Subject: Hexacopter for surveying mined ground

Hello,

Our survey teams search fields for buried mines. They need a small six-rotor drone, flown slowly and level, that photographs the ground straight below in several colour bands and in thermal infrared. Our own instrument workshop will build twelve a year for these teams. It has two technicians, no moulding tools and no press for composites. Parts and outside work should stay below €3,500 each, without the image sensors.

The camera payload is 0.32 kg. It uses five filtered imagers, 14 mm wide and 18 mm tall, a thermal core 16 mm wide and 22 mm tall, and their processor board. No part of the aircraft may show within 45° of straight down. On the ground the lenses must stay at least 80 mm up, clear of stubble.

We need 10 minutes in the air from our four-cell, 14.8 V, 5 Ah packs. They measure 150 x 42 x 34 mm, though some are up to 45 mm wide. Take-off mass must not exceed 2.7 kg. The drone travels ready to fly, in a space 900 mm across and 450 mm high, measured over the turning blades.

Nobody can walk in to fetch it. If one motor stops, it must come down under control, not drop. Landings are rough: allow for 5 g, all on one foot. A team should be able to replace a damaged rotor with everything that carries it in half an hour, using hand tools.

It flies in dry weather, from dusty tracks. It must talk to our 915 MHz ground station and our 2.4 GHz hand controllers. Pictures and flight logs are read on site over USB-C. Before anyone reaches in, they must be able to stop the motors from starting with something on the aircraft itself.

Regards,
Technical workshop, mine survey programme

## Design

**1. What mined ground asks of the aircraft**

I reckon with 2.5 kg, which leaves 0.2 kg below the limit. Three cases set the sizes:
- Hover: 2.5 x 9.81 / 6 = 4.1 N a rotor.
- One motor lost: its opposite is throttled back as well, and four rotors carry 24.5 / 4 = 6.1 N each.
- Landing at 5 g on one foot: 2.5 x 9.81 x 5 = 123 N. The camera pulls with 0.32 x 9.81 x 5 = 16 N.

The rotors turn alternately each way, so the four that remain still balance in torque.

**2. Propellers on a fixed 550 mm circle**

Neighbouring motors stand 275 mm apart and lean in, which leaves about 18 mm between 254 mm (ten-inch) propellers. The blades sweep about 797 mm.

Eleven-inch propellers on a 610 mm circle would just fit into 900 mm and hover on less power. But the arm's free length would grow from 178 to 208 mm, and its sag by (208/178)³ = 1.6. They also want a larger, dearer motor. Nine-inch propellers would leave about 43 mm and lift 8.5 N at 11,000 rpm, but they hover on 10/9 of the current. Eight-inch ones give about 8.5 x (8/9)⁴ = 5.3 N at that speed, too little with a motor out. Folding arms would add six hinges that can work loose, and the travel space doesn't ask for them.

**3. A motor that turns the propeller directly**

At 6,200 rpm a rotor lifts 4.1 N; at 8,500 rpm it lifts about 7.7 N and takes 15 A, the limit set in its speed controller. The 920 rpm/V winding gives 0.0104 N m an ampere: 0.12 N m for good at 11.5 A and 0.155 N m at 15 A. With one motor out the others need about 0.155 x 6.1 / 7.7 = 0.123 N m, slightly more than they give for good, so it must come down without delay. No gearing is needed.

The shaft runs in two shielded 4 x 9 mm bearings. Thrust goes through a clip into the lower bearing, whose outer ring bears up against a shoulder. A wave washer keeps the play out with 6.4 N/mm x 0.7 mm = 4.5 N. Windows in the bell and openings in base and arm let air pass the coils.

**4. Arms that slide out of the hub**

Two 2 mm plates, 15 mm apart, clamp the arm roots. Pegs on each arm slide into notches that are open at the plates' rims, so one arm can leave while the plates stay together. It takes its motor and speed controller with it.

Carbon laminate would be stiffer, but it costs more and conducts beside the battery's terminals. Glass-epoxy is enough. Where the strip between two windows is narrowest, 44 mm out, the landing moment is 123 N x 176 mm = 22 N m. Over 17 mm between the plates' middles this is 1.3 kN in each, or at most about 21 MPa across the section, in the upper plate, where the driver's holes over the cradle's screws are 6 mm wide. At a hole's edge it is some three times that, 63 MPa, against roughly 250 MPa for the laminate.

Carbon tubes would need a clamp and a motor mount at their ends. I print the arm whole in PA12 and bond in two 4 mm carbon rods. Taking 120 GPa, the rods add 25 mm⁴ x 120 GPa = 3.0 N m², against about 0.8 for the nylon at mid-arm. Under 10 N the tip then rises by about 5 mm. The arm climbs at 5° and the motor leans in with it, which costs 0.4% of lift.

**5. Legs outside the picture**

Six bowed legs stand on a 440 mm circle. From the lenses, 98 mm up, the nearest foot lies about 60° off the vertical. Retracting legs would bring drives and mass for a view that is already clear.

Each leg is hollow PA12, 16 x 20 mm. The wall is 2 mm up to 40° along the bow, then 3.5 mm up to 53°, where the stress is 123 N x 99.5 mm / 610 mm³ = 20 MPa. I estimate 27 MPa at the root. The foot levers on the plate's rim and pulls the inner screw with 123 x 123 / 27 = 560 N, so the leg screws get inserts 6 mm long.

**6. Battery between hub and camera**

A pack on the deck would shorten the legs, but would take the room of the flight controller, mast and light sensor. So a printed cradle hangs under the hub. The pack slides in from the nose, up a ramp and along two runners, to a stop; a strap holds it. The bosses inside leave 50 mm for wide packs, and two sloping cheeks centre the tail. Two stays brace the cradle against opposite legs.

**7. A still picture without a gimbal**

Level flight needs no gimbal, which would cost motors, mass and money. The camera hangs on four dampers of 4 N/mm: √(16,000 / 0.32) / 2π = 36 Hz. At the rotors' 6,200 / 60 = 103 Hz they pass about a seventh. Nine-inch propellers would turn faster, and the dampers would pass only about a twelfth. The flight controller stands on four softer balls at 42 Hz.

The camera is three milled aluminium shells with stepped joints. The processor's heat leaves through a pad to the lid.

**8. Heavy currents low, compass high**

The pack feeds a distribution board between the plates, with a fused branch for each motor. The speed controllers hang under the arms, in the propellers' wash. Each branch has a keyed plug beside the arm's root. The supply plugs for 5 V and for battery voltage differ, so they can't be swapped.

Satellite receiver and compass stand on a mast, 150 mm above the distribution board. Spring pins through the mast hold the compass's heading. Each signal lead is wound on a ferrite ring.

**Making twelve a year**

- Arms, legs, stays, cradle, controller case, mast foot and mast head: PA12 powder printing. It needs no tools, but every hollow needs a way out for the powder.
- Hub plates: drilled and routed glass-epoxy.
- Motor bases and bells: turned and milled aluminium. Magnet rings: turned steel. Shafts: turned, hardened and ground.
- Camera shells: milled aluminium. Carrier and propeller plates: laser-cut sheet.
- Mast: sawn and drilled aluminium tube.
- Circuit boards: etched and populated.
- Bought: propellers, stators, magnets, bearings, carbon rods, dampers, radios, imagers, plugs and battery.

**Assembly and service**

1. Build and balance each rotor; fit it to its base with washer, shim and clip.
2. Bond the rods into the arms, melt in the inserts and sleeves, and add motor and speed controller.
3. Screw the distribution board to the lower plate.
4. Slide in each arm, screw it down, join its power plug and fit its leg.
5. Add cradle and stays, then the deck with its controller, then mast and radios.
6. Wind and plug the signal leads.
7. Hang the camera under its carrier from below, and tape its leads up a leg.
8. Slide in and strap the battery. Fit the propellers, and join the main plug last.

To change an arm, unplug its power and signal leads, and any radio on it, and remove its leg. Two of the legs must first be freed from a stay, and one from the camera's taped leads. Then undo two screws above and two below, and draw it outward.

**Check against the brief**

- Twelve a year by a small workshop: met; no piece needs a mould or a composite press.
- Payload of 0.32 kg: met; at 5 g each damper carries 16 / 4 = 4 N. That is 0.25 MPa in its 4.5 mm waist, where silicone tears at about 5 MPa, and about 30 MPa in the carrier, which yields at about 190 MPa. The imagers and thermal core fit, at least 3 mm apart and 13 mm below the processor board.
- Ten minutes: missed by calculation. Nine-inch propellers would hover on about 25 A at 2.3 kg. The ten-inch ones at 2.5 kg need 25 x 9/10 x (2.5/2.3)¹·⁵ = 25.5 A, and with 4 Ah used that gives only 9.4 minutes; nine-inch ones would give 8.5. At 2.4 kg it would be 25.5 x (2.4/2.5)¹·⁵ = 24 A, for just 10.0. So more than 0.1 kg has to come off, and where has to be worked out. With only 18 mm between the propellers, their time in the air, current and shaking are to be tested.
- Mass up to 2.7 kg: not shown yet. I estimate about 2.5 kg, of which the leads are 0.1 kg; to be weighed.
- 900 x 450 mm: met, about 797 x 391 mm.
- One motor lost: lift met, 6.1 N of about 8.5 x 9/10 = 7.7 N with the motors held to 15 A. Heading can't be held independently then, so the controlled descent is to be tested.
- 5 g on one foot: the bow is met by calculation, with 20 MPa of the 45 or so that printed PA12 bears; the root and the inserts' 560 N are to be tested.
- Lenses 80 mm up: met, 98 mm.
- Clear view to 45°: met, about 60°.
- Packs up to 45 mm wide: met, with 2.5 mm each side at the bosses; the cheeks stop such a pack about 1 mm early.
- Arm changed in half an hour: to be tested.
- Dry, dusty use: to be tested. The bearings are shielded, but the motors are open.
- 915 MHz, 2.4 GHz and USB-C: bands and sockets met; camera and flight controller each have a USB-C socket. Which protocols the teams' ground station and hand controllers use must be asked, and the radios chosen to match.
- Motors made safe before anyone reaches in: missed. A switch on the flight controller cuts all six signals, but a hand must pass the propellers to reach it, so the motors are first disarmed by radio. Only the main plug isolates the battery. A second switch that cuts the signals must stand outside the blades' circle, on a light boom within the 900 mm travel space. How to keep a knock or a broken lead there from stopping the motors in flight has to be worked out.
- Price: not costed; parts and outside work have to be added up against €3,500 before release. Glass-epoxy plates, printed arms, fixed legs and the missing gimbal serve it.

Some weak spots stay open. The motor's thin teeth and magnet ring run close to magnetic saturation, so its torque at 15 A has to be measured, and both thickened if it falls short. Two slivers of about 0.3 mm remain in the arm and may chip; they must be thickened or cut away.

The model that follows has neither the outer switch nor the saving in mass yet, and I won't release it for building until both are in.

design.py (build123d, millimetres) builds the pieces and their assembly, and ends with product, the parts list, where each made piece names the folder of its shop programs. Its other words: bodies: what moves as one, the first standing still; joins: how the copies of a body hold; joints: a tree, each at 0 in the pose drawn; cables: drawn only; order: each copy with the way it comes from, and how far; show: about six seconds of the product at work; in_place: wound, tied or threaded where it sits; yearly: how many are made in a year; spec: the ratings, loads, sizes and flows of such a product; drives: what moves each axis; tools: tool points with their payload; balances: it walks, flies, swims or balances. Part 1 of 3:

FILE: design.py
"""Mine survey hexacopter. The nose points to -y; arm 1 lies along +x, and the arms count anticlockwise."""
from math import acos, cos, degrees, radians, sin, tan

from build123d import *


# ---- Layout
ARMS = 6
STEP = 360 / ARMS
MOTOR_R, MOTOR_Z, RISE = 275, 262, 5  # the motor seat; the arm rises by RISE and the motor leans in with it
LOWER_Z, PLATE_T, HUB_GAP = 228, 2, 15
ROOT_Z = LOWER_Z + PLATE_T
UPPER_Z = ROOT_Z + HUB_GAP
DECK_Z = UPPER_Z + PLATE_T
BLADE_ANGLES = (141, 116, 172, 172, 108, 70)
M3_LOOSE, M3_CLEAR, M3_SNUG, INSERT_D, INSERT_L, WASHER = 3.6, 3.4, 3.2, 4, 4, (7, 3.2, 0.5)

# ---- Hub plates
HUB_R, LOBE_HALF, LOBE_ROUND, WAIST_R, WAIST_ROUND = 97, 20, 6, 78, 25
WINDOW = [(46, -6, 4), (70, -11, 4), (70, 11, 4), (46, 6, 4)]  # between each two arms
CENTRE_HOLE = 24
ROOT_SCREWS = (70, 90)
PEG_R, PEG_D, PEG_H, PEG_PLAY = 80, 4, 1.8, 0.5
KEY_AT, KEY_ROUND, KEY_LEAD = (94, 11), 2, 1  # an arm's pegs slide into notches in the plates' rims
ARM_SCREW, ARM_BOSS = (85, 13.5), (8, 6)  # two screws hold each arm to the lower plate
ACCESS_D = 6  # for the driver, over the cradle's screws

# ---- Arm; x of its tapering part counts from the motor axis
ROOT_R, ROOT_HALF, HAUNCH_X = 62, 16, -157
ARM_HALF, TAPER_FROM, TAPER_TO = 13, -178, -112
PAD_D, PAD_T, PAD_BLEND, ARM_EDGE = 40, 6, 12, 1.2
KEEL_X, KEEL_SLOPE = -20, 1.5  # from here the arm deepens toward the hub
RIM_W, RIM_H, RIM_PLAY = 1.6, 1, 0.5
TRUSS_X, TRUSS_PITCH, TRUSS_BAYS, TRUSS_HALF, TRUSS_LONG, TRUSS_SHORT = -163, 16.5, 9, 5.6, 20, 7
ROD_D, ROD_L, ROD_Y, ROD_UP, ROD_END, ROD_PLAY = 4, 188, 9, 2.4, -22, 0.2
RELIEF_D, CLIP_ROOM, SINK_D, SINK_DEPTH = 8, (9.5, 2.5), 6.2, 2
LIMITER_D = 4.5  # brass sleeves take the motor screws' clamp off the nylon
LEAD_SLOT_X, LEAD_SLOT = -13.7, (7.6, 8.8)
ROOT_POCKET = (10, 10)

# ---- Leg: an arc in the plane of its arm
BOW_X, BOW_Z, BOW_R, BOW_SWEEP = -30, 6, 250, (-3, 70)
LEG_W, LEG_T, LEG_ROUND, FOOT_ROUND = 16, 20, 5.5, 1.5
HOLLOWS = ((2, 40), (3.5, 53))  # wall, and how far up the bow it goes: with 123 N on one foot the bow sees 20 MPa and the root 27
ESCAPE_D, ESCAPE_IN = 4, 2  # for the powder: out through the foot, and along the neutral line into the outer screw's hole
SHOE_END, SHOE_T, HEEL_D, HEEL_T = 100, 7.5, 12, 14  # the pad and boss under the hub
GUSSET_FROM, GUSSET_TO, GUSSET_W, LEG_INSERT_L = 74, 57, 15, 6  # from that radius to that angle up the bow
BAND_W, BAND_T, BANDS = 20, 0.2, ((5, 14.8), (5, 41.5), (6, 9.7), (6, 36))  # leg, angle up its bow
WRAP_W, WRAP_T, WRAPS = 25, 0.4, (37.7, 43.5, 53.4)
UNDER_WRAP_W = 18  # between the upper two, under the leads where they leave the leg
TRACK_OUT, TRACK_Y, CAMERA_LEAD_D = -9.4, 7.5, 2.2  # where the camera's leads lie under the wraps

# ---- Stay
STAY_LEGS = (2, 5)
STAY_TOP, STAY_FOOT, STAY_W, STAY_T = (97, 221), (40, 166), 8, 3.5
STAY_SCREW_Y, STAY_SCREW_Z, STAY_SHOE = 21, 171, (16, 42, 10)
PILOT_D, PILOT_DEPTH = 2.3, 7

# ---- Motor, class 2213
BASE_D, BASE_T, STEP_D, STEP_Z, TUBE_D, TUBE_Z = 27.6, 4, 12.4, 6, 11, 19.9
BEARING_BORE, BEARING_D, BEARING_W, RACE_D, TUBE_BORE = 4, 9, 4, 5.6, 8  # bearing 684
BALL_ROW, BALL_R, RACE_PLAY = 3.25, 0.8, 0.01
BEARING_SEAT, JOURNAL = BEARING_D - 0.005, BEARING_BORE - 0.01  # the outer rings are a light press; the shaft slides through the inner ones
MOTOR_HOLES = ((8, 135), (9.5, 225), (8, 315), (9.5, 45))  # M3 in pairs 16 and 19 apart
VENT_D, VENT_R, VENT_ANGLES, NOTCH_W, NOTCH_X = 5, 9.8, (0, 90, 270), 9, -11
SLOTS, STATOR_D, STACK, YOKE_R, TOOTH_W, SHOE_R, SLOT_GAP = 12, 22, 13, 6.8, 1.6, 10.2, 1.4
END_TURN, COIL_GAP = 1.4, 0.3
POLES, MAGNET_T, MAGNET_ARC, BOND = 14, 1.7, 20, 0.04
RING_D, RING_BORE, RING_Z, RING_H = 28, 26, 4.5, 16.5
BELL_Z, CEILING_Z, SEAT_Z, NECK_D, RECESS_D = 17.5, 21.5, 26, 18, 24
POCKET_W = 4.6  # the teeth of the bell's spigot space the magnets
BELL_CONE = ((14, 22), (12, 22.7), (9, 25))
BELL_WINDOWS, BELL_WINDOW_D, BELL_WINDOW_R = 6, 4.5, 9.6
PROP_HOLE_R, GRUB_Z, GRUB_D, GRUB_L = 6, 24, 2, 4  # propeller seat: two M3 holes 12 apart
SHAFT_D, SHAFT_PRESS, SHAFT_FROM, SHAFT_TO = 4, 0.02, -2.2, 30
COLLAR_D, COLLAR_T = 5.6, 0.8  # the bell is pressed on up to it
WAVE_D, WAVE_BORE = 5.3, 4.3  # the wave washer has four turns, crest to crest, and bears being pressed solid
WAVE_H = CEILING_Z - COLLAR_T - TUBE_Z  # as fitted, 1.5 when free: it takes up 0.25 either way and holds the clip to the lower bearing with 4 N
SHIM_T, CLIP_GROOVE, CLIP_D, CLIP_T, CLIP_PLAY = 0.3, 3.2, 7, 0.6, 0.05  # DIN 6799 3.2
FLAT_Y, FLAT_W = 1.7, 2.4  # for the grub screw
LEAD_IN = 0.3

# ---- Propeller, 10 x 4.5, of carbon laminate: radius, chord, angle, thickness, height of the chord's middle
BLADE = ((4, 13, 0, 2.3, 1.25), (9, 13, 0, 2.3, 1.25), (14, 15, 9, 2.3, 2), (20, 19.5, 18, 2.2, 4), (28, 23, 20, 2, 5.2), (44, 26, 17, 1.9, 5.2), (61, 24, 14, 1.7, 5),
         (77.5, 21, 12, 1.5, 4.9), (94.5, 17.8, 10, 1.2, 4.8), (107.5, 14.4, 9, 1, 4.8), (116.5, 11.7, 8, 0.9, 5.2), (123, 8.3, 8, 0.8, 6.1), (127, 3.9, 8, 0.5, 7))
HUB_T, BLADE_EDGE = 2.5, 0.3
CAMBER, PROP_PLATE_T, PLATE_BORE = 0.035, 1.5, 4.2

# ---- Under each arm
ESC_X, ESC, SLEEVE_T, SLEEVE_END = -89, (46, 24, 7), 0.3, (3, 20, 4.4)  # the sleeve's ends shrink over so long to so wide and high
ESC_BOARD, ESC_BOARD_Z, ESC_PAD_X, ESC_PAD_Y = (45, 23.3, 1.2), -2.1, 19.5, 6
WIRE_Z = -4.6
TIE_X, TIE_W, TIE_T = -94, 2.5, 1
BULLET_X, BULLET_L, BULLET_D, BULLET_PITCH = -49, 18, 4.8, 4.5
POWER_D, MAIN_D, SIGNAL_D, LINK_D = 2.6, 5, 1.3, 1.6  # 16 AWG, 10 AWG, three-core ribbon, lead of six or seven cores
BRANCH_PLUG, BRANCH_NOSE, BRANCH_KEY, BRANCH_PITCH = (7, 5.2, 10.2), (6, 3.8, 8.8), 1.2, 5  # XT30U pair, on edge beside the arm's root
BRANCH_AT, BRANCH_GRIP = (76, -20.5, ROOT_Z + BRANCH_PLUG[2] / 2), 0.04
LOOPED_ARMS = (5, 6)

# ---- Distribution board
BOARD_T, BOARD_PITCH, SPACER_D, SPACER_H = 1.6, 30.5, 6, 3
PDB_FLAT, PDB_ROUND = 38, 8
BRANCH_PAD, MAIN_PAD = (33, 4.5), (4.3, 0)
PDB_SOCKET_R, PDB_SOCKETS = 38.5, (210, 30)  # to the flight controller, to the camera
PDB_Z = ROOT_Z + SPACER_H
SOCKET, SOCKET_IN, PLUG_OUT = (5, 10.8, 4.3), 1, 3.5  # JST-GH, six ways
SUPPLY_SOCKET = (5, 12, 4.3)  # JST-GH, seven ways: the flight controller's supply lead fits none of its outlets
CAMERA_SOCKET = (7.6, 5.9, 4.8)  # JST-PH, two ways: no 5 V lead fits the battery's voltage

# ---- Flight controller
BALL_D, BALL_H, BALL_WALL, BALL_NECK, BALL_LIP = 10, 7, 0.6, 5, (6.8, 1.5)  # four of 0.8 N/mm under 45 g: 42 Hz, two fifths of the rotors' speed
CASE, CASE_ROUND, CASE_WALL, CASE_EDGE = (54, 72), 4, 1.6, 2
EAR_AT, EAR_D = (22, 43), 10
BOSS_D, BOSS_Z, LID_H, LID_SEAT = 6, 5.5, 10.5, 3
BOARD_HOLE, CASE_PILOT, CASE_SINK = 2.7, 1.7, 4.6
FC_BOARD, FC_ROUND = (50, 68), 2
FC_SOCKET_PITCH = 14
USB_Y, USB_OUT, USB_UP, USB_WINDOW = 5.5, 0.6, 1.6, (13.5, 7.5)  # USB-C; the window takes a plug's body of 12.35 x 6.5
SWITCH_AT, SWITCH, SLIDER, SLIDER_TRAVEL = (-5.5, 17.5), (8.6, 3.7, 3.6), (1.5, 1.5, 8), 2  # safety switch
SWITCH_PITCH = 2.5  # the three pins of an SS12D00
LAMP_AT, PIPE_D, PIPE_HEAD, PIPE_GAP, PIPE_PLAY = (21, 23), 3, (4, 0.6), 1.3, 0.2
BUZZER_AT, SOUND_HOLE, SOUND_R = (6.5, 16), 1.5, 2.5
PIN_PITCH, PIN, PIN_GRIP, HEADER, SERVO_PLUG = 2.54, (0.64, 6), 0.04, (15.6, 8, 8), (2.4, 14, 7.6)
FC_TOP = DECK_Z + BALL_H + PLATE_T
FC_Z = FC_TOP - BOARD_T
CASE_Z = FC_Z - BOSS_Z
FERRITE = (9, 5, 3)
# By arm, in the order of the plugs: each ring's place, and the side on which its lead is wound round it
FERRITES = {4: (-40, -66, 254, 170), 5: (-34, -68, 267, 80), 3: (9, -70, 264, 110), 2: (17, -74, 256, 200), 1: (22, -70, 265, 50), 6: (25, -86, 252, 10)}
TAGS = ((-20, -57, 264), (-21, -54.5, 257.5))

# ---- Mast
MAST_X, MAST_D, MAST_WALL, MAST_FROM, MAST_TO, MAST_PLAY = -54, 5, 1, 259, 377, 0.1
MAST_PIN, MAST_PINS = (1.5, 10), (270, 373.5)  # spring pins set the compass's heading
FOOT_D, FOOT_TOP_D, FOOT_H, FOOT_EAR_Y, FOOT_EAR_T = 15, 9, 34, 12, 5.5
MAST_TAPE_W, MAST_TAPE_T, MAST_TAPE_OUT, MAST_TAPES = 19, 0.3, 1.7, (293, 343)  # they hold the lead to the mast
HEAD_Z, HEAD_CONE, HEAD_BOX, HEAD_WALL = 369, (7.5, 15, 9), (26, 26, 7), 1.2
GNSS_BOARD, GNSS_SOCKET_X, PATCH = (44, 38), 18.5, (25, 25, 4)
GNSS_SCREWS, GNSS_PEGS, GNSS_PEG = ((0, -15.5), (0, 15.5)), ((-10.5, -10.5), (-10.5, 10.5)), (2, 1.3, 0.2)  # the peg: across, high, play
GNSS_Z = HEAD_Z + HEAD_CONE[2] + HEAD_BOX[2]

# ---- Radios and light sensor
FOAM = (30, 20, 1.5)
RADIO, RADIO_AT, SMA_Y, SMA_Z, SMA_D, SMA_L = (38, 30, 14), (-156, 6), 12, 6, 6.35, 8  # SMA socket, 1/4-36
RADIO_TAPE_W, RADIO_TAPE_DOWN = 25, 7
ANTENNA_D, ANTENNA_REACH, ANTENNA_L = 9, 29, 84
RECEIVER, RECEIVERS = (32, 20, 7), ((4, -156), (2, -128))
LIGHT, LIGHT_AT, LIGHT_CAP, LIGHT_PLUG = (38, 44, 13), (49, -26), 6, (-6, 8, 4)

# ---- Cradle and battery
CRADLE, CRADLE_Z, CRADLE_ROUND, CRADLE_WALL = (63, 152, 56.5), 163.5, 5, 2
MOUTH_RIM, MOUTH_T = 4, 3
POST_AT, POST_D = (12.5, 44), 9
ROOF_WINDOW, REAR_WINDOW = (30, 56), (36, 26)
BATTERY, BATTERY_FRONT, BATTERY_CAP, CAP_T = (42, 150, 34), -88, 8, 0.4  # the cap insulates the cells' tabs
FLOOR_T, RUNNER_X, RUNNER_W, SILL_TO, RAMP = 5.5, 14, 10, -51, 7  # the battery slides up a ramp, over the sill and along two runners
BAY_W, CHEEK_H, CHEEK_PLAY, WEDGE = 50, 18, 0.3, (8, 30, 12)  # packs up to 50 wide pass the stays' bosses, and two cheeks centre their tail
STRAP_Y, STRAP_X, STRAP_W, STRAP_T, STRAP_PLAY = -63, 26.5, 16, 1.2, 1.2
BATTERY_Z = CRADLE_Z + FLOOR_T
TAPE_Z, TAPE_H, TAPE_T, TAPE_BACK, TAPE_FLAP, TAPE_SAG = 172, 35, 0.5, -40, 9, 9
MAIN_PLUG, MAIN_PLUG_AT, MAIN_PLUG_TILT, MAIN_PLUG_TURN = (21, 10, 42), (9, -115, 196), 20, -40  # EC5 pair in its tape
MAIN_PITCH, MAIN_TAPER = 10.5, (6, 17, 7)  # the tape closes on the leads over so long to so wide and thick
BALANCE_PLUG, BALANCE_AT, BALANCE_TILT = (8, 4, 13), (21, -82, 154), 25

# ---- Camera
CAMERA, CAMERA_ROUND = (64, 82), 5
LENS_Z, FLANGE_Z, BODY_Z, LID_Z, CAMERA_TOP = 98, 128, 133.5, 152, 160.5
REGISTER, REGISTER_IN, REGISTER_PLAY = 1, 1.1, 0.15
LENS_BOX = [(-26, -28, 6.5), (-1, -28, 5), (7, -32, 7), (26, -32, 6.5), (26, -13, 7), (24, -8, 5), (24, 10, 5), (26, 15, 7), (26, 28, 6.5), (-26, 28, 6.5)]
LENS_ROOM = [(-24, -26, 4.5), (-0.5, -26, 7), (7.5, -30, 5), (24, -30, 4.5), (24, -13.5, 5), (22, -8.5, 7), (22, 26, 4.5), (-24, 26, 4.5)]
LENS_FLOOR, LENS_HOLE, THERMAL_HOLE = 2.5, 10, 12
IMAGERS, THERMAL_AT = ((-12, -17), (-12, 0), (-12, 17), (12, 0), (12, 17)), (14, -19)
IMAGER, THERMAL = (14, 18), (16, 22)
BODY_ROOM, LID_ROOM, ROOM_ROUND, LID_T = (29.8, 31.5, 22.5, 38.8), (29.5, 20, 16.5, 37), 3.5, 1.5
BOLT_AT, BOLT_D, BOLT_CLEAR, BOLT_SINK, BOLT_SINK_DEPTH, BOLT_L = (27, 36), 2.5, 2.9, 5, 2.5, 30
PROCESSOR_HOLES, PROCESSOR_UP, PROCESSOR_PLAY = ((-16, -35), (16, -35), (16, 31), (-16, 31)), 3.5, 0.6
SINK_W, GAP_PAD_T = 24, 1.6  # the processor's heat goes to the lid through a 2 mm pad, squeezed
GAP_PAD_Z = CAMERA_TOP - LID_T - GAP_PAD_T
PORT, PORT_ROUND, USB_Z, PORT_Y, PORT_Z = (12, 5), 1.2, 140.2, 20, 146.5
USB_MOUTH, USB_TONGUE, BEZEL_PLAY = (8.34, 2.56, 6.2), (6.69, 0.7, 4.45), 0.5  # USB-C receptacle, flush with the camera's face
USB_REACH = CAMERA[1] / 2 - BODY_ROOM[3] + PROCESSOR_PLAY
SIDE_HOLE_D, SIDE_HOLE_DEPTH, FLANGE_HOLES, LID_HOLES = 2, 4, (10, 130.3), (18, 157.5)
CONVERTER = ((0, 11, 5.5, 0), (6, 11, 6, 1.5), (17, 11, 8, 9), (26, 14, 12, 11.5), (44, 17, 16, 13), (54, 15, 13, 17), (65, 9, 7, 22))  # out from the camera: wide, high, up
NOSE, NOSE_GRIP = (8, 10, 3.4), 0.1  # its plug, and by how much it spreads the contacts

# ---- Camera mount: four dampers of 4 N/mm under 0.32 kg give 36 Hz, and pass a seventh of the rotors' shaking
DAMPER_AT, DAMPER_D, DAMPER_WAIST, DAMPER_H, DAMPER_END, DAMPER_STUD = (23.5, 27), 8, 4.5, 6, 0.8, 5
DAMPER_POCKET, NUT_ROOM = 11, 7.5
CARRIER, CARRIER_ROUND, CARRIER_WINDOW = (56, 100, 1.5), 4, (34, 74)
CARRIER_SCREW, CARRIER_PEGS, CARRIER_PEG_D = (RUNNER_X, 46), ((0, -44), (5, 44)), 3  # its screws stand clear of the camera's ends
CARRIER_Z = CRADLE_Z - CARRIER[2]

BOTTOM = (Align.CENTER, Align.CENTER, Align.MIN)
TOP = (Align.CENTER, Align.CENTER, Align.MAX)


# ---- Outlines and frames that several pieces share
def polar(r, angle):
    return r * cos(radians(angle)), r * sin(radians(angle))


def turned(corners, angle):
    c, s = polar(1, angle)
    return [(x * c - y * s, x * s + y * c, *rest) for x, y, *rest in corners]


def four(x, y):
    return [(-x, -y), (x, -y), (x, y), (-x, y)]


def cross(wide, short, narrow, long):
    """A room that leaves a boss in each corner."""
    quarter = [(wide, short), (narrow, short), (narrow, long)]
    half = quarter + [(-x, y) for x, y in quarter[::-1]]
    return [(x, y, ROOM_ROUND) for x, y in half + [(-x, -y) for x, y in half]]


def camera_outline(inset=0.0):
    return [(x, y, CAMERA_ROUND - inset) for x, y in four(CAMERA[0] / 2 - inset, CAMERA[1] / 2 - inset)]


def rounded(corners):
    """A polygon from (x, y, radius of that corner)."""
    with BuildSketch() as sketch:
        Polygon(*[c[:2] for c in corners], align=None)
        for x, y, radius in corners:
            fillet(sketch.vertices().sort_by_distance((x, y, 0))[0], radius)
    return sketch.sketch


def notch(y):
    half = (PEG_D + PEG_PLAY) / 2
    return [(HUB_R, y - half, KEY_LEAD), (KEY_AT[0] - half, y - half, KEY_ROUND), (KEY_AT[0] - half, y + half, KEY_ROUND), (HUB_R, y + half, KEY_LEAD)]


LOBE = [(HUB_R, -LOBE_HALF, LOBE_ROUND), *notch(-KEY_AT[1]), *notch(KEY_AT[1]), (HUB_R, LOBE_HALF, LOBE_ROUND), (*polar(WAIST_R, STEP / 2), WAIST_ROUND)]
HUB_OUTLINE = [c for k in range(ARMS) for c in turned(LOBE, k * STEP)]
PDB_OUTLINE = [(*polar(PDB_FLAT / cos(radians(STEP / 2)), STEP / 2 + k * STEP), PDB_ROUND) for k in range(ARMS)]
BOARD_HOLES = four(BOARD_PITCH / 2, BOARD_PITCH / 2)
ROOT_HOLES = [p for k in range(ARMS) for p in turned([(r, 0) for r in ROOT_SCREWS], k * STEP)]
ARM_SCREWS = [(ARM_SCREW[0], -ARM_SCREW[1]), ARM_SCREW]
ARM_HOLES = [p for k in range(ARMS) for p in turned(ARM_SCREWS, k * STEP)]
LEG_PEGS = [polar(PEG_R, k * STEP) for k in range(ARMS)]
MAST_HOLES = [(MAST_X, -FOOT_EAR_Y), (MAST_X, FOOT_EAR_Y)]
LOWER_HOLES = {M3_CLEAR: BOARD_HOLES, M3_LOOSE: ROOT_HOLES + ARM_HOLES + four(*POST_AT), PEG_D + PEG_PLAY: LEG_PEGS}
UPPER_HOLES = {M3_LOOSE: ROOT_HOLES + MAST_HOLES, BALL_NECK: four(*EAR_AT), ACCESS_D: four(*POST_AT)}
CARRIER_HOLES = {M3_CLEAR: four(*DAMPER_AT) + four(*CARRIER_SCREW), CARRIER_PEG_D + 0.3: CARRIER_PEGS}
SEAT = Pos(MOTOR_R, 0, MOTOR_Z - ROOT_Z) * Rot(0, -RISE, 0)  # the arm's top face, at the motor axis
KEEL = SEAT * Pos(KEEL_X, 0, -PAD_T) * Rot(0, -KEEL_SLOPE, 0) * Pos(-KEEL_X, 0, 0)  # its underside
BOW_AXIS = Axis((BOW_X, 0, BOW_Z), (0, -1, 0))
SUPPLY_Y = (SUPPLY_SOCKET[1] - SOCKET[1]) / 2 - FC_SOCKET_PITCH  # the wider socket ends its row, which is centred in the lid's bay
FC_SOCKETS = [(SOCKET_IN - FC_BOARD[0] / 2, y, 180) for y in (SUPPLY_Y, 0, FC_SOCKET_PITCH)] + [(k * FC_SOCKET_PITCH, FC_BOARD[1] / 2 - SOCKET_IN, 90) for k in (-1, 0, 1)]


def at(frame, x=0.0, y=0.0, z=0.0):
    return (frame * Pos(x, y, z)).position


def bow(angle, out=0.0, side=0.0):
    """A point on the leg: so far up its bow, outward of its middle, and to the side."""
    x, z = polar(BOW_R + out, angle)
    return Vector(BOW_X + x, side, BOW_Z + z)


def across_bow(angle):
    x, z = polar(1, angle)
    return Plane(bow(angle), x_dir=(x, 0, z), z_dir=(-z, 0, x))


# ---- Frame
def hub_plate(holes):
    with BuildPart() as plate:
        with BuildSketch():
            add(rounded(HUB_OUTLINE))
            with PolarLocations(0, ARMS, STEP / 2):
                add(rounded(WINDOW), mode=Mode.SUBTRACT)
            Circle(CENTRE_HOLE / 2, mode=Mode.SUBTRACT)
            for d, places in holes.items():
                with Locations(*places):
                    Circle(d / 2, mode=Mode.SUBTRACT)
        extrude(amount=PLATE_T)
    return plate.part


def make_lower_plate():
    return hub_plate(LOWER_HOLES)


def make_upper_plate():
    return hub_plate(UPPER_HOLES)


def make_arm():
    side = lambda frame, x, z=0: (at(frame, x, 0, z).X, at(frame, x, 0, z).Z)
    with BuildPart() as arm:
        # Beam and motor pad
        with BuildSketch(Plane(SEAT)) as plan:
            Polygon((TAPER_FROM - PAD_D, -ROOT_HALF), (TAPER_FROM, -ROOT_HALF), (TAPER_TO, -ARM_HALF), (0, -ARM_HALF),
                    (0, ARM_HALF), (TAPER_TO, ARM_HALF), (TAPER_FROM, ROOT_HALF), (TAPER_FROM - PAD_D, ROOT_HALF), align=None)
            Circle(PAD_D / 2)
            fillet(plan.vertices().filter_by_position(Axis.X, -PAD_D / 2, -1), PAD_BLEND)
        extrude(amount=-PAD_D)
        fillet(arm.faces().sort_by(Axis(at(SEAT), Plane(SEAT).z_dir))[-1].edges(), ARM_EDGE)
        with BuildSketch(Plane.XZ):
            Polygon((HUB_R, 0), side(KEEL, HAUNCH_X), side(KEEL, KEEL_X), side(SEAT, PAD_D, -PAD_T), side(SEAT, PAD_D, PAD_T), (HUB_R, HUB_GAP + PAD_T), align=None)
        extrude(amount=PAD_D, both=True, mode=Mode.INTERSECT)
        # Root between the plates, with its pegs and insert holes
        with Locations(((ROOT_R + HUB_R) / 2, 0, 0)):
            Box(HUB_R - ROOT_R, 2 * ROOT_HALF, HUB_GAP, align=BOTTOM)
        with Locations(*[(KEY_AT[0], s * KEY_AT[1], HUB_GAP / 2) for s in (-1, 1)]):
            Cylinder(PEG_D / 2, HUB_GAP + 2 * PEG_H)
        ends = arm.edges().filter_by(GeomType.CIRCLE).filter_by(lambda e: abs(e.radius - PEG_D / 2) < 0.01).group_by(Axis.Z)
        chamfer(ends[0] + ends[-1], LEAD_IN)
        with Locations(*[(r, 0, HUB_GAP / 2) for r in ROOT_SCREWS]):
            Cylinder(M3_CLEAR / 2, HUB_GAP, mode=Mode.SUBTRACT)
        with Locations(*[(r, 0, HUB_GAP) for r in ROOT_SCREWS]):
            Cylinder(INSERT_D / 2, INSERT_L, align=TOP, mode=Mode.SUBTRACT)
        with Locations(*[(r, 0) for r in ROOT_SCREWS]):
            Cylinder(INSERT_D / 2, LEG_INSERT_L, align=BOTTOM, mode=Mode.SUBTRACT)
        with Locations(*ARM_SCREWS):
            Cylinder(ARM_BOSS[0] / 2, ARM_BOSS[1], align=BOTTOM)
            Cylinder(INSERT_D / 2, INSERT_L, align=BOTTOM, mode=Mode.SUBTRACT)
            Cylinder(M3_CLEAR / 2, INSERT_L + 1, align=BOTTOM, mode=Mode.SUBTRACT)
        with BuildSketch():
            with Locations((PEG_R, 0)):
                RectangleRounded(*ROOT_POCKET, 2)
        extrude(amount=HUB_GAP, mode=Mode.SUBTRACT)
        # Rim that centres the motor
        with BuildSketch(Plane(SEAT)):
            Circle((BASE_D + RIM_PLAY) / 2 + RIM_W)
            Circle((BASE_D + RIM_PLAY) / 2, mode=Mode.SUBTRACT)
        extrude(amount=RIM_H)
        # Truss bays, motor holes, air ways under the motor's vents, the relief for the clip and the way for the phase leads
        with BuildSketch(Plane(SEAT).offset(RIM_H)):
            for k in range(TRUSS_BAYS):
                y = TRUSS_HALF * (-1) ** k
                with Locations((TRUSS_X + k * TRUSS_PITCH, 0)):
                    add(rounded([(x * (-1) ** k, v, 1.2) for x, v in ((-TRUSS_LONG / 2, -y), (TRUSS_LONG / 2, -y), (TRUSS_SHORT / 2, y), (-TRUSS_SHORT / 2, y))]))
            Circle(RELIEF_D / 2)
            with Locations((LEAD_SLOT_X, 0)):
                RectangleRounded(*LEAD_SLOT, 1)
            with Locations(*[polar(*h) for h in MOTOR_HOLES]):
                Circle(LIMITER_D / 2)
            with Locations(*[polar(VENT_R, a) for a in VENT_ANGLES]):
                Circle(VENT_D / 2)
        extrude(amount=-PAD_D / 2, mode=Mode.SUBTRACT)
        with Locations(SEAT):
            Cylinder(CLIP_ROOM[0] / 2, 2 * CLIP_ROOM[1], mode=Mode.SUBTRACT)
        with Locations(*[SEAT * Pos(*polar(*h), -PAD_T) for h in MOTOR_HOLES]):
            Cylinder(SINK_D / 2, 2 * SINK_DEPTH, mode=Mode.SUBTRACT)
        # Channels for the two carbon rods: open below along the beam, closed in the root
        for y in (-ROD_Y, ROD_Y):
            with BuildSketch(Plane(KEEL * Pos(ROD_END, y, ROD_UP) * Rot(0, -90, 0))):
                Circle((ROD_D + ROD_PLAY) / 2)
            extrude(amount=MOTOR_R, mode=Mode.SUBTRACT)
            with Locations(KEEL * Pos((ROD_END + HAUNCH_X) / 2 + 1, y, ROD_UP)):
                Box(ROD_END - HAUNCH_X - 2, ROD_D - 1, ROD_D, align=TOP, mode=Mode.SUBTRACT)
    return arm.part


def make_leg():
    with BuildPart() as leg:
        with BuildSketch(across_bow(BOW_SWEEP[0])):
            RectangleRounded(LEG_W, LEG_T, LEG_ROUND)
        revolve(axis=BOW_AXIS, revolution_arc=BOW_SWEEP[1] - BOW_SWEEP[0])
        with Locations((ROOT_R, 0, 0)):
            Box(BOW_R, 2 * LEG_T, LOWER_Z, align=(Align.MIN, Align.CENTER, Align.MIN), mode=Mode.INTERSECT)
        fillet(leg.faces().sort_by(Axis.Z)[0].edges(), FOOT_ROUND)
        # Shoe under the lower plate, gusset, heel for the outer screw, peg
        with BuildSketch(Plane.XY.offset(LOWER_Z)):
            with Locations(((ROOT_R - 1 + SHOE_END) / 2, 0)):
                RectangleRounded(SHOE_END - ROOT_R + 1, LEG_T, 2)
        extrude(amount=-SHOE_T)
        with BuildSketch(Plane.XZ):
            toe = bow(GUSSET_TO, 1 - LEG_W / 2)
            Polygon((GUSSET_FROM, LOWER_Z - SHOE_T), (toe.X, toe.Z), (toe.X, LOWER_Z - SHOE_T), align=None)
        extrude(amount=GUSSET_W / 2, both=True)
        with Locations((ROOT_SCREWS[1], 0, LOWER_Z)):
            Cylinder(HEEL_D / 2, HEEL_T, align=TOP)
        with Locations((ROOT_SCREWS[1], 0, LOWER_Z - HEEL_T)):
            Cylinder(SINK_D / 2, HEEL_T, align=TOP, mode=Mode.SUBTRACT)
        with Locations((PEG_R, 0, LOWER_Z)):
            Cylinder(PEG_D / 2, PEG_H, align=BOTTOM)
        chamfer(leg.faces().sort_by(Axis.Z)[-1].edges(), LEAD_IN)
        with Locations(*[(r, 0, LOWER_Z) for r in ROOT_SCREWS]):
            Cylinder(M3_CLEAR / 2, 2 * HEEL_T, align=TOP, mode=Mode.SUBTRACT)
        with Locations(Pos(STAY_TOP[0], -LEG_T / 2, STAY_TOP[1]) * Rot(90, 0, 0)):
            Cylinder(PILOT_D / 2, 2 * PILOT_DEPTH, mode=Mode.SUBTRACT)
        # Hollow, with a way out for the powder at each end
        for wall, up_to in HOLLOWS:
            with BuildSketch(across_bow(0)):
                RectangleRounded(LEG_W - 2 * wall, LEG_T - 2 * wall, LEG_ROUND - wall)
            revolve(axis=BOW_AXIS, revolution_arc=up_to, mode=Mode.SUBTRACT)
        with Locations(bow(0)):
            Cylinder(ESCAPE_D / 2, 3 * BOW_Z, mode=Mode.SUBTRACT)
        with BuildSketch(across_bow(0)):
            with Locations((-ESCAPE_IN, 0)):
                Circle(ESCAPE_D / 2)
        revolve(axis=BOW_AXIS, revolution_arc=degrees(acos((ROOT_SCREWS[1] - BOW_X) / (BOW_R - ESCAPE_IN))), mode=Mode.SUBTRACT)
    return leg.part


def make_stay():
    """Drawn for leg 2: it lies on the leg's flank, and its shoe on the cradle's right wall."""
    flank = Plane(Rot(0, 0, STEP) * Plane.XZ.offset(LEG_T / 2).location)
    wall = Plane.YZ.offset(CRADLE[0] / 2)
    top, foot = Vector(STAY_TOP), Vector(STAY_FOOT)
    with BuildPart() as stay:
        with BuildSketch(flank):
            SlotCenterPoint((top + foot) / 2, top, STAY_W)
            with Locations(top):
                Circle(M3_LOOSE / 2, mode=Mode.SUBTRACT)
        extrude(amount=STAY_T)
        split(bisect_by=wall)
        with BuildSketch(wall):
            with Locations(((STAY_SHOE[0] + STAY_SHOE[1]) / 2, STAY_SCREW_Z)):
                RectangleRounded(STAY_SHOE[1] - STAY_SHOE[0], STAY_SHOE[2], 3)
            with Locations((STAY_SCREW_Y, STAY_SCREW_Z)):
                Circle(M3_LOOSE / 2, mode=Mode.SUBTRACT)
        extrude(amount=STAY_T)
    return stay.part


def leg_band(width):
    arc = degrees(width / BOW_R)
    with BuildPart() as band:
        with BuildSketch(across_bow(-arc / 2)):
            RectangleRounded(LEG_W + 2 * BAND_T, LEG_T + 2 * BAND_T, LEG_ROUND + BAND_T)
            RectangleRounded(LEG_W, LEG_T, LEG_ROUND, mode=Mode.SUBTRACT)
        revolve(axis=BOW_AXIS, revolution_arc=arc)
    return band.part


def make_leg_wrap():
    arc, bulge = degrees(WRAP_W / BOW_R), LEG_T / 2 - TRACK_Y
    with BuildPart() as wrap:
        with BuildSketch(across_bow(-arc / 2)):
            for more, mode in ((WRAP_T, Mode.ADD), (0, Mode.SUBTRACT)):
                back, front, y = TRACK_OUT - bulge - more, LEG_W / 2 + more, LEG_T / 2 + more
                add(rounded([(back, -y, bulge + more), (front, -y, LEG_ROUND + more), (front, y, LEG_ROUND + more), (back, y, bulge + more)]), mode=mode)
        revolve(axis=BOW_AXIS, revolution_arc=arc)
    return wrap.part


# ---- Motor and propeller
def make_motor_base():
    r, seat, bore, tube = BASE_D / 2, BEARING_SEAT / 2, TUBE_BORE / 2, (TUBE_D - BOND) / 2
    with BuildPart() as base:
        with BuildSketch(Plane.XZ):
            Polygon((seat + LEAD_IN, 0), (r - LEAD_IN, 0), (r, LEAD_IN), (r, BASE_T - LEAD_IN), (r - LEAD_IN, BASE_T), (STEP_D / 2, BASE_T), (STEP_D / 2, STEP_Z),
                    (tube, STEP_Z), (tube, TUBE_Z - LEAD_IN), (tube - LEAD_IN, TUBE_Z), (seat + LEAD_IN, TUBE_Z), (seat, TUBE_Z - LEAD_IN), (seat, TUBE_Z - BEARING_W),
                    (bore, TUBE_Z - BEARING_W), (bore, BEARING_W), (seat, BEARING_W), (seat, LEAD_IN), align=None)
        revolve(axis=Axis.Z)
        with BuildSketch():
            with Locations(*[polar(*h) for h in MOTOR_HOLES]):
                Circle(3 / 2)
            with Locations(*[polar(VENT_R, a) for a in VENT_ANGLES]):
                Circle(VENT_D / 2)
            SlotCenterPoint((-r, 0), (NOTCH_X, 0), NOTCH_W)
        extrude(amount=BASE_T, mode=Mode.SUBTRACT)
    return base.part


def make_stator():
    with BuildPart() as stator:
        with BuildSketch(Plane.XY.offset(STEP_Z)):
            Circle(STATOR_D / 2)
            Circle(SHOE_R, mode=Mode.SUBTRACT)
            with PolarLocations(SHOE_R, SLOTS, 180 / SLOTS):
                Rectangle(3, SLOT_GAP, mode=Mode.SUBTRACT)
            with PolarLocations((YOKE_R + SHOE_R) / 2, SLOTS):
                Rectangle(SHOE_R - YOKE_R + 0.6, TOOTH_W)
            Circle(YOKE_R)
            Circle(TUBE_D / 2, mode=Mode.SUBTRACT)
        extrude(amount=STACK)
        chamfer(stator.edges().filter_by(GeomType.CIRCLE).sort_by(SortBy.RADIUS)[:2], LEAD_IN)
    return stator.part


def make_winding():
    inner, outer = YOKE_R + 0.1, SHOE_R - 0.45
    half = lambda r: r * tan(radians(180 / SLOTS)) - COIL_GAP / 2
    with BuildPart() as coil:
        with BuildSketch(Plane.XY.offset(STEP_Z - END_TURN)):
            Polygon((inner, -half(inner)), (outer, -half(outer)), (outer, half(outer)), (inner, half(inner)), align=None)
        extrude(amount=STACK + 2 * END_TURN)
        with Locations((SHOE_R, 0, STEP_Z)):
            Box(SHOE_R, TOOTH_W, STACK, align=BOTTOM, mode=Mode.SUBTRACT)
    with BuildPart() as winding:
        with PolarLocations(0, SLOTS):
            add(coil.part)
        with BuildSketch(Plane.XY.offset(STEP_Z - END_TURN)):  # the wires from coil to coil
            Circle(inner + 0.8)
            Circle(inner - 0.3, mode=Mode.SUBTRACT)
        extrude(amount=END_TURN / 2)
    return winding.part


def make_bell():
    bore, spigot, rim_z = SHAFT_D / 2, (RING_BORE - BOND) / 2, RING_Z + RING_H
    with BuildPart() as bell:
        with BuildSketch(Plane.XZ):
            Polygon((bore, CEILING_Z), (RECESS_D / 2, CEILING_Z), (RECESS_D / 2, BELL_Z), (spigot - LEAD_IN, BELL_Z), (spigot, BELL_Z + LEAD_IN), (spigot, rim_z),
                    (RING_D / 2, rim_z), *BELL_CONE, (NECK_D / 2, SEAT_Z), (bore + LEAD_IN, SEAT_Z), (bore, SEAT_Z - LEAD_IN), align=None)
        revolve(axis=Axis.Z)
        with BuildSketch(Plane.XY.offset(CEILING_Z)):
            with PolarLocations(BELL_WINDOW_R, BELL_WINDOWS, 180 / BELL_WINDOWS):
                Circle(BELL_WINDOW_D / 2)
            with PolarLocations(PROP_HOLE_R, 2):
                Circle(3 / 2)
        extrude(amount=SEAT_Z - CEILING_Z, mode=Mode.SUBTRACT)
        with Locations(Pos(0, 0, GRUB_Z) * Rot(-90, 0, 0)):
            Cylinder(GRUB_D / 2, BELL_WINDOW_R, align=BOTTOM, mode=Mode.SUBTRACT)
        with BuildSketch(Plane.XY.offset(BELL_Z)):
            with PolarLocations(spigot, POLES, MAGNET_ARC / 2):
                Rectangle(2 * MAGNET_T, POCKET_W)
        extrude(amount=STEP_Z + STACK - BELL_Z, mode=Mode.SUBTRACT)
    return bell.part


def make_magnet_ring():
    with BuildPart() as ring:
        with Locations((0, 0, RING_Z)):
            Cylinder(RING_D / 2, RING_H, align=BOTTOM)
            Cylinder(RING_BORE / 2, RING_H, align=BOTTOM, mode=Mode.SUBTRACT)
        ends = ring.edges().filter_by(GeomType.CIRCLE).group_by(Axis.Z)
        chamfer([ends[0].sort_by(SortBy.RADIUS)[-1], ends[-1].sort_by(SortBy.RADIUS)[0]], LEAD_IN)
    return ring.part


def make_magnet():
    with BuildPart() as magnet:
        with BuildSketch(Plane.XZ):
            with Locations(((RING_BORE - BOND - MAGNET_T) / 2, STEP_Z + STACK / 2)):
                Rectangle(MAGNET_T, STACK)
        revolve(axis=Axis.Z, revolution_arc=MAGNET_ARC)
    return magnet.part


def make_shaft():
    with BuildPart() as shaft:
        with Locations((0, 0, SHAFT_FROM)):
            Cylinder(JOURNAL / 2, SHAFT_TO - SHAFT_FROM, align=BOTTOM)
        with Locations((0, 0, CEILING_Z)):
            Cylinder(COLLAR_D / 2, COLLAR_T, align=TOP)
            Cylinder((SHAFT_D + SHAFT_PRESS) / 2, SEAT_Z - LEAD_IN - CEILING_Z, align=BOTTOM)
        ends = shaft.edges().filter_by(GeomType.CIRCLE).sort_by(Axis.Z)
        chamfer([ends[0], ends[-1]], LEAD_IN)
        with BuildSketch(Plane.XZ):
            with Locations((CLIP_GROOVE / 2, -SHIM_T)):
                Rectangle(1, CLIP_T + CLIP_PLAY, align=(Align.MIN, Align.MAX))
        revolve(axis=Axis.Z, mode=Mode.SUBTRACT)
        with Locations((0, FLAT_Y, GRUB_Z)):
            Box(SHAFT_D, 1, FLAT_W, align=(Align.CENTER, Align.MIN, Align.CENTER), mode=Mode.SUBTRACT)
    return shaft.part


def propeller(hand):
    """Bought, balanced, with the usual seat of 4 mm and two holes 12 apart; hand 1 turns anticlockwise, seen from above."""
    with BuildPart() as blade:
        for r, chord, angle, thick, z in BLADE:
            arch = CAMBER * chord * min(angle / 10, 1)
            stations = ((-0.5, 0, 0), (-0.2, 0.75, 0.7), (0.15, 1, 1), (0.38, 0.55, 0.65), (0.5, 0, 0))  # along the chord, share of camber and of thickness
            face = lambda way: turned([(u * chord, c * arch + way * (BLADE_EDGE + t * (thick - BLADE_EDGE)) / 2) for u, c, t in stations], angle)
            with BuildSketch(Plane((r, 0, z), x_dir=(0, 1, 0), z_dir=(1, 0, 0))):
                with BuildLine():
                    upper, lower = Spline(*face(1)), Spline(*face(-1))
                    Line(upper @ 0, lower @ 0)
                    Line(upper @ 1, lower @ 1)
                make_face()
        loft()
    with BuildPart() as prop:
        Cylinder(NECK_D / 2, HUB_T, align=BOTTOM)
        with PolarLocations(0, 2):
            add(blade.part)
        Cylinder(SHAFT_D / 2, 3 * HUB_T, mode=Mode.SUBTRACT)
        with PolarLocations(PROP_HOLE_R, 2):
            Cylinder(M3_SNUG / 2, 3 * HUB_T, mode=Mode.SUBTRACT)
        if hand < 0:
            mirror(about=Plane.XZ, mode=Mode.REPLACE)
    return prop.part


def make_propeller_ccw():
    return propeller(1)


def make_propeller_cw():
    return propeller(-1)


def make_propeller_plate():
    with BuildPart() as plate:
        with BuildSketch():
            Circle(NECK_D / 2)
            Circle(PLATE_BORE / 2, mode=Mode.SUBTRACT)
            with PolarLocations(PROP_HOLE_R, 2):
                Circle(M3_SNUG / 2, mode=Mode.SUBTRACT)
        extrude(amount=PROP_PLATE_T)
    return plate.part


# ---- Boards, flight controller and mast
def make_distribution_board():
    with BuildPart() as board:
        with BuildSketch():
            add(rounded(PDB_OUTLINE))
            with Locations(*BOARD_HOLES):
                Circle(M3_SNUG / 2, mode=Mode.SUBTRACT)
        extrude(amount=BOARD_T)
    return board.part


def make_speed_controller():
    with BuildPart() as board:
        with BuildSketch():
            RectangleRounded(*ESC_BOARD[:2], 1)
        extrude(amount=ESC_BOARD[2])
    return board.part


def make_flight_board():
    with BuildPart() as board:
        with BuildSketch():
            RectangleRounded(*FC_BOARD, FC_ROUND)
            with Locations(*BOARD_HOLES):
                Circle(BOARD_HOLE / 2, mode=Mode.SUBTRACT)
        extrude(amount=BOARD_T)
    return board.part


def make_satellite_board():
    with BuildPart() as board:
        with BuildSketch():
            RectangleRounded(*GNSS_BOARD, FC_ROUND)
            with Locations(*GNSS_SCREWS):
                Circle(BOARD_HOLE / 2, mode=Mode.SUBTRACT)
            with Locations(*GNSS_PEGS):
                Circle((GNSS_PEG[0] + GNSS_PEG[2]) / 2, mode=Mode.SUBTRACT)
        extrude(amount=BOARD_T)
    return board.part


def usb_window(board_top):
    with BuildSketch(Plane.YZ.offset(FC_BOARD[0] / 2)) as window:
        with Locations((USB_Y, board_top + USB_UP)):
            RectangleRounded(*USB_WINDOW, 1)
    return window.sketch


def make_controller_base():
    high = FC_TOP - CASE_Z
    with BuildPart() as base:
        with BuildSketch():
            RectangleRounded(*CASE, CASE_ROUND)
        extrude(amount=high)
        # Ears for the damping balls, level with the board
        with BuildSketch(Plane.XY.offset(high)):
            with GridLocations(2 * EAR_AT[0], 0, 2, 1):
                SlotCenterToCenter(2 * EAR_AT[1], EAR_D, rotation=90)
            with Locations(*four(*EAR_AT)):
                Circle(BALL_NECK / 2, mode=Mode.SUBTRACT)
        extrude(amount=-PLATE_T)
        with BuildSketch(Plane.XY.offset(PLATE_T)):
            RectangleRounded(CASE[0] - 2 * CASE_WALL, CASE[1] - 2 * CASE_WALL, CASE_ROUND - CASE_WALL)
        extrude(amount=high, mode=Mode.SUBTRACT)
        extrude(usb_window(high), 2 * CASE_WALL, mode=Mode.SUBTRACT)
        with Locations(*BOARD_HOLES):
            Cylinder(BOSS_D / 2, BOSS_Z, align=BOTTOM)
            Cylinder(CASE_PILOT / 2, BOSS_Z, align=BOTTOM, mode=Mode.SUBTRACT)
    return base.part


def make_controller_lid():
    rows, row_w = [Pos(x, y) * Rot(0, 0, a) for x, y, a in FC_SOCKETS[1::3]], 2 * FC_SOCKET_PITCH + SOCKET[1] + 0.8
    with BuildPart() as lid:
        with BuildSketch():
            RectangleRounded(*CASE, CASE_ROUND)
        extrude(amount=LID_H)
        fillet(lid.faces().sort_by(Axis.Z)[-1].edges(), CASE_EDGE)
        with BuildSketch():
            RectangleRounded(CASE[0] - 2 * CASE_WALL, CASE[1] - 2 * CASE_WALL, CASE_ROUND - CASE_WALL)
            with Locations(*BOARD_HOLES):
                Circle(CASE_SINK / 2 + 1, mode=Mode.SUBTRACT)
            with Locations(*rows):
                Rectangle(2 * CASE_WALL, row_w + 2 * CASE_WALL, mode=Mode.SUBTRACT)
        extrude(amount=LID_H - CASE_WALL, mode=Mode.SUBTRACT)
        with Locations(*[(x, y, LID_H) for x, y in BOARD_HOLES]):
            CounterBoreHole(BOARD_HOLE / 2, CASE_SINK / 2, LID_H - LID_SEAT)
        # The wall stands back to the sockets' mouths, so that each plug and its latch lie open from above
        with Locations(*rows):
            Box(PLUG_OUT, row_w, LID_H, align=(Align.MIN, Align.CENTER, Align.MIN), mode=Mode.SUBTRACT)
            Box(SOCKET[0], row_w, SOCKET[2] + 0.4, align=(Align.MAX, Align.CENTER, Align.MIN), mode=Mode.SUBTRACT)
        with Locations((0, -FC_BOARD[1] / 2)):
            Box(HEADER[0] + 0.8, HEADER[1], HEADER[2] + 0.3, align=BOTTOM, mode=Mode.SUBTRACT)
        extrude(usb_window(0), 2 * CASE_WALL, mode=Mode.SUBTRACT)
        # Slot for the safety switch, seat for the light pipe, holes over the buzzer
        with Locations((*LAMP_AT, LID_H - CASE_WALL)):
            Cylinder(PIPE_D / 2 + 1.2, PIPE_D, align=TOP)
        with BuildSketch(Plane.XY.offset(LID_H)):
            with Locations(SWITCH_AT):
                RectangleRounded(SLIDER[0] + SLIDER_TRAVEL + 1.5, SLIDER[1] + 1.5, 0.5)
            with Locations(LAMP_AT):
                Circle((PIPE_D + PIPE_PLAY) / 2)
            with Locations(BUZZER_AT), PolarLocations(SOUND_R, 5):
                Circle(SOUND_HOLE / 2)
        extrude(amount=-LID_H / 2, mode=Mode.SUBTRACT)
    return lid.part


def across_mast(z):
    return Pos(0, 0, z) * Rot(0, 90, 0)


def make_mast_foot():
    with BuildPart() as foot:
        with BuildSketch():
            SlotCenterToCenter(2 * FOOT_EAR_Y, EAR_D, rotation=90)
            with GridLocations(0, 2 * FOOT_EAR_Y, 1, 2):
                Circle(M3_CLEAR / 2, mode=Mode.SUBTRACT)
        extrude(amount=FOOT_EAR_T)
        Cone(FOOT_D / 2, FOOT_TOP_D / 2, FOOT_H, align=BOTTOM)
        with Locations((0, 0, FOOT_H)):
            CounterSinkHole((MAST_D + MAST_PLAY) / 2, (MAST_D + MAST_PLAY) / 2 + LEAD_IN, DECK_Z + FOOT_H - MAST_FROM, 90)
        Cylinder(MAST_D / 2 - MAST_WALL, FOOT_H, align=BOTTOM, mode=Mode.SUBTRACT)
        with Locations(across_mast(MAST_PINS[0] - DECK_Z)):
            Cylinder(MAST_PIN[0] / 2, FOOT_D, mode=Mode.SUBTRACT)
    return foot.part

def make_mast():
    with BuildPart() as mast:
        with BuildSketch():
            Circle(MAST_D / 2)
            Circle(MAST_D / 2 - MAST_WALL, mode=Mode.SUBTRACT)
        extrude(amount=MAST_TO - MAST_FROM)
        with Locations(*[across_mast(z - MAST_FROM) for z in MAST_PINS]):
            Cylinder(MAST_PIN[0] / 2, 2 * MAST_D, mode=Mode.SUBTRACT)
    return mast.part


def make_mast_tape():
    with BuildPart() as tape:
        with BuildSketch():
            with Locations((MAST_TAPE_OUT / 2, 0)):
                SlotCenterToCenter(MAST_TAPE_OUT, MAST_D + 2 * MAST_TAPE_T)
                SlotCenterToCenter(MAST_TAPE_OUT, MAST_D, mode=Mode.SUBTRACT)
        extrude(amount=MAST_TAPE_W)
    return tape.part


def make_mast_head():
    (small, large, high), (peg_d, peg_h, _) = HEAD_CONE, GNSS_PEG
    with BuildPart() as head:
        Cone(small / 2, large / 2, high, align=BOTTOM)
        with BuildSketch(Plane.XY.offset(high)):
            RectangleRounded(*HEAD_BOX[:2], 2)
            SlotCenterPoint((0, 0), GNSS_SCREWS[1], BOSS_D - 1)
            with Locations(*GNSS_SCREWS):
                Circle(CASE_PILOT / 2, mode=Mode.SUBTRACT)
        extrude(amount=HEAD_BOX[2])
        with BuildSketch(Plane.XY.offset(high + CASE_WALL)):
            RectangleRounded(HEAD_BOX[0] - 2 * HEAD_WALL, HEAD_BOX[1] - 2 * HEAD_WALL, 1)
            with Locations(*GNSS_PEGS):
                Circle(peg_d, mode=Mode.SUBTRACT)
        extrude(amount=HEAD_BOX[2], mode=Mode.SUBTRACT)
        with Locations(*[(x, y, GNSS_Z - HEAD_Z) for x, y in GNSS_PEGS]):
            Cylinder(peg_d / 2, peg_h, align=BOTTOM)
        chamfer(head.edges().group_by(Axis.Z)[-1], LEAD_IN)
        with Locations(Rot(180, 0, 0)):
            CounterSinkHole((MAST_D + MAST_PLAY) / 2, (MAST_D + MAST_PLAY) / 2 + LEAD_IN, MAST_TO - HEAD_Z, 90)
        with Locations(across_mast(MAST_PINS[1] - HEAD_Z)):
            Cylinder(MAST_PIN[0] / 2, large, mode=Mode.SUBTRACT)
    return head.part


# ---- Cradle and camera
def make_cradle():
    wide, long, high = CRADLE
    with BuildPart() as cradle:
        # A tube, open at the nose behind a rim
        with BuildSketch(Plane.XZ):
            RectangleRounded(wide, high, CRADLE_ROUND, align=(Align.CENTER, Align.MIN))
        extrude(amount=long / 2, both=True)
        with BuildSketch(Plane.XZ.offset(long / 2 - MOUTH_T)):
            with Locations((0, high / 2)):
                RectangleRounded(wide - 2 * CRADLE_WALL, high - 2 * CRADLE_WALL, 1.5)
        extrude(amount=MOUTH_T + CRADLE_WALL - long, mode=Mode.SUBTRACT)
        with BuildSketch(Plane.XZ):
            with Locations((0, CRADLE_WALL)):
                RectangleRounded(wide - 2 * MOUTH_RIM, high - CRADLE_WALL - MOUTH_RIM - 1, MOUTH_RIM, align=(Align.CENTER, Align.MIN))
        extrude(amount=long, mode=Mode.SUBTRACT)
        with BuildSketch(Plane.XZ):
            with Locations((0, BATTERY_Z - CRADLE_Z + BATTERY[2] / 2)):
                RectangleRounded(*REAR_WINDOW, MOUTH_RIM)
        extrude(amount=-long, mode=Mode.SUBTRACT)
        # The battery's floor: ramp, sill and runners
        front, tail, inner = -long / 2, BATTERY_FRONT + BATTERY[1], wide / 2 - CRADLE_WALL
        with BuildSketch(Plane.YZ):
            Polygon((front, CRADLE_WALL), (SILL_TO, CRADLE_WALL), (SILL_TO, FLOOR_T), (front + RAMP, FLOOR_T), align=None)
        extrude(amount=inner, both=True)
        with Locations(*[(x, SILL_TO, CRADLE_WALL) for x in (-RUNNER_X, RUNNER_X)]):
            Box(RUNNER_W, tail - SILL_TO, FLOOR_T - CRADLE_WALL, align=(Align.CENTER, Align.MIN, Align.MIN))
        # Its stop, between two cheeks
        with Locations((0, tail, CRADLE_WALL)):
            Box(2 * inner, MOUTH_T, FLOOR_T + MOUTH_RIM, align=(Align.CENTER, Align.MIN, Align.MIN))
        with BuildSketch(Plane.XY.offset(CRADLE_WALL)):
            gap = BATTERY[0] / 2 + CHEEK_PLAY
            Polygon((gap, tail), (inner, tail - inner + gap), (inner, tail + MOUTH_T), (gap, tail + MOUTH_T), align=None)
            mirror(about=Plane.YZ)
        extrude(amount=CHEEK_H)
        # Bosses for the stays, sloped so that a wide pack slides past; posts to the hub
        with BuildSketch(Plane.XY.offset(CRADLE_WALL)):
            boss = [(BAY_W / 2, STAY_SCREW_Y + WEDGE[0] / 2), (BAY_W / 2, STAY_SCREW_Y - WEDGE[0] / 2), (inner, STAY_SCREW_Y - WEDGE[1] / 2), (inner, STAY_SCREW_Y + WEDGE[1] / 2)]
            for angle in (0, 180):
                Polygon(*turned(boss, angle), align=None)
        extrude(amount=WEDGE[2] - CRADLE_WALL)
        with Locations(*[Rot(0, 0, a) * Pos(wide / 2, STAY_SCREW_Y, STAY_SCREW_Z - CRADLE_Z) * Rot(0, 90, 0) for a in (0, 180)]):
            Cylinder(PILOT_D / 2, PILOT_DEPTH, align=TOP, mode=Mode.SUBTRACT)
        with Locations(*[(x, y, LOWER_Z - CRADLE_Z) for x, y in four(*POST_AT)]):
            Cylinder(POST_D / 2, LOWER_Z - CRADLE_Z - high, align=TOP)
            CounterBoreHole(M3_CLEAR / 2, INSERT_D / 2, INSERT_L, 2 * INSERT_L - 1)
        with BuildSketch(Plane.XY.offset(high / 2)):
            RectangleRounded(*ROOF_WINDOW, MOUTH_RIM)
        extrude(amount=high / 2, mode=Mode.SUBTRACT)
        # Slots and groove for the strap; insert holes, room for the dampers' nuts and pegs for the camera's carrier
        with BuildSketch():
            with Locations((-STRAP_X, STRAP_Y), (STRAP_X, STRAP_Y)):
                RectangleRounded(STRAP_T + STRAP_PLAY, STRAP_W + STRAP_PLAY, 0.5)
            with Locations(*four(*DAMPER_AT)):
                Circle(NUT_ROOM / 2)
        extrude(amount=FLOOR_T, mode=Mode.SUBTRACT)
        with Locations(*four(*CARRIER_SCREW)):  # blind, so that no metal faces the cells
            Cylinder(INSERT_D / 2, INSERT_L + LEAD_IN, align=BOTTOM, mode=Mode.SUBTRACT)
        with Locations((0, STRAP_Y)):
            Box(2 * STRAP_X, STRAP_W + STRAP_PLAY, STRAP_T, align=BOTTOM, mode=Mode.SUBTRACT)
        with Locations(*CARRIER_PEGS):
            Cylinder(CARRIER_PEG_D / 2, CARRIER[2], align=TOP)
        chamfer(cradle.edges().group_by(Axis.Z)[0], LEAD_IN)
    return cradle.part


def make_camera_carrier():
    with BuildPart() as carrier:
        with BuildSketch():
            RectangleRounded(*CARRIER[:2], CARRIER_ROUND)
            RectangleRounded(*CARRIER_WINDOW, CARRIER_ROUND, mode=Mode.SUBTRACT)
            for d, places in CARRIER_HOLES.items():
                with Locations(*places):
                    Circle(d / 2, mode=Mode.SUBTRACT)
        extrude(amount=CARRIER[2])
    return carrier.part


def make_lens_housing():
    flange, top = FLANGE_Z - LENS_Z, BODY_Z - LENS_Z
    with BuildPart() as housing:
        extrude(rounded(LENS_BOX), flange)
        with BuildSketch(Plane.XY.offset(flange)):
            add(rounded(camera_outline()))
        extrude(amount=top - flange)
        with BuildSketch(Plane.XY.offset(top)):
            add(rounded(camera_outline(REGISTER_IN)))
        extrude(amount=-REGISTER, mode=Mode.SUBTRACT)
        with BuildSketch(Plane.XY.offset(LENS_FLOOR)):
            add(rounded(LENS_ROOM))
        extrude(amount=top, mode=Mode.SUBTRACT)
        with BuildSketch():
            with Locations(*IMAGERS):
                Circle(LENS_HOLE / 2)
            with Locations(THERMAL_AT):
                Circle(THERMAL_HOLE / 2)
            with Locations(*four(*BOLT_AT)):
                Circle(BOLT_CLEAR / 2)
            with Locations(*PROCESSOR_HOLES):
                Circle(2 / 2)
        extrude(amount=top, mode=Mode.SUBTRACT)
        with Locations(*[(x, y, flange) for x, y in four(*BOLT_AT)]):
            Cylinder(BOLT_SINK / 2, BOLT_SINK_DEPTH, align=BOTTOM, mode=Mode.SUBTRACT)
        with Locations(*[Pos(x * FLANGE_HOLES[0], -CAMERA[1] / 2, FLANGE_HOLES[1] - LENS_Z) * Rot(90, 0, 0) for x in (-1, 1)]):
            Cylinder(SIDE_HOLE_D / 2, SIDE_HOLE_DEPTH, align=TOP, mode=Mode.SUBTRACT)
    return housing.part


def make_camera_body():
    high = LID_Z - BODY_Z
    with BuildPart() as body:
        extrude(rounded(camera_outline()), high)
        with BuildSketch(Plane.XY.offset(-REGISTER)):
            add(rounded(camera_outline(REGISTER_IN + REGISTER_PLAY)))
        extrude(amount=REGISTER)
        with BuildSketch(Plane.XY.offset(high)):
            add(rounded(camera_outline(REGISTER_IN)))
        extrude(amount=-REGISTER, mode=Mode.SUBTRACT)
        with BuildSketch(Plane.XY.offset(-REGISTER)):
            add(rounded(cross(*BODY_ROOM)))
            with Locations(*four(*BOLT_AT)):
                Circle(BOLT_CLEAR / 2)
        extrude(amount=high + REGISTER, mode=Mode.SUBTRACT)
        # Windows for the USB socket in front and the lead at the side
        with BuildSketch(Plane.XZ):
            with Locations((0, USB_Z - BODY_Z)):
                RectangleRounded(*PORT, PORT_ROUND)
        extrude(amount=CAMERA[1], mode=Mode.SUBTRACT)
        with BuildSketch(Plane.YZ):
            with Locations((PORT_Y, PORT_Z - BODY_Z)):
                RectangleRounded(*PORT, PORT_ROUND)
        extrude(amount=CAMERA[0], mode=Mode.SUBTRACT)
    return body.part


def make_camera_lid():
    high = CAMERA_TOP - LID_Z
    with BuildPart() as lid:
        extrude(rounded(camera_outline()), high)
        extrude(rounded(camera_outline(REGISTER_IN + REGISTER_PLAY)), -REGISTER)
        with BuildSketch(Plane.XY.offset(-REGISTER)):
            add(rounded(cross(*LID_ROOM)))
        extrude(amount=REGISTER + high - LID_T, mode=Mode.SUBTRACT)
        with Locations(*[(x, y, high) for x, y in four(*BOLT_AT)]):
            Hole(BOLT_D / 2)
        with Locations(*[(x, y, high) for x, y in four(*DAMPER_AT)]):
            CounterBoreHole(3 / 2, DAMPER_POCKET / 2, CAMERA_TOP - CARRIER_Z + DAMPER_H)
        with Locations(*[Pos(x * LID_HOLES[0], -CAMERA[1] / 2, LID_HOLES[1] - LID_Z) * Rot(90, 0, 0) for x in (-1, 1)]):
            Cylinder(SIDE_HOLE_D / 2, SIDE_HOLE_DEPTH, align=TOP, mode=Mode.SUBTRACT)
    return lid.part


# ---- Bought units
def block(size, corner=0.0, edge=0.0):
    with BuildPart() as part:
        Box(*size, align=BOTTOM)
        if corner:
            fillet(part.edges().filter_by(Axis.Z), corner)
        if edge:
            chamfer(part.faces().sort_by(Axis.Z)[-1].edges(), edge)
    return part.part


def ring(outer, bore, high):
    with BuildPart() as part:
        Cylinder(outer / 2, high, align=BOTTOM)
        if bore:
            Cylinder(bore / 2, high, align=BOTTOM, mode=Mode.SUBTRACT)
    return part.part
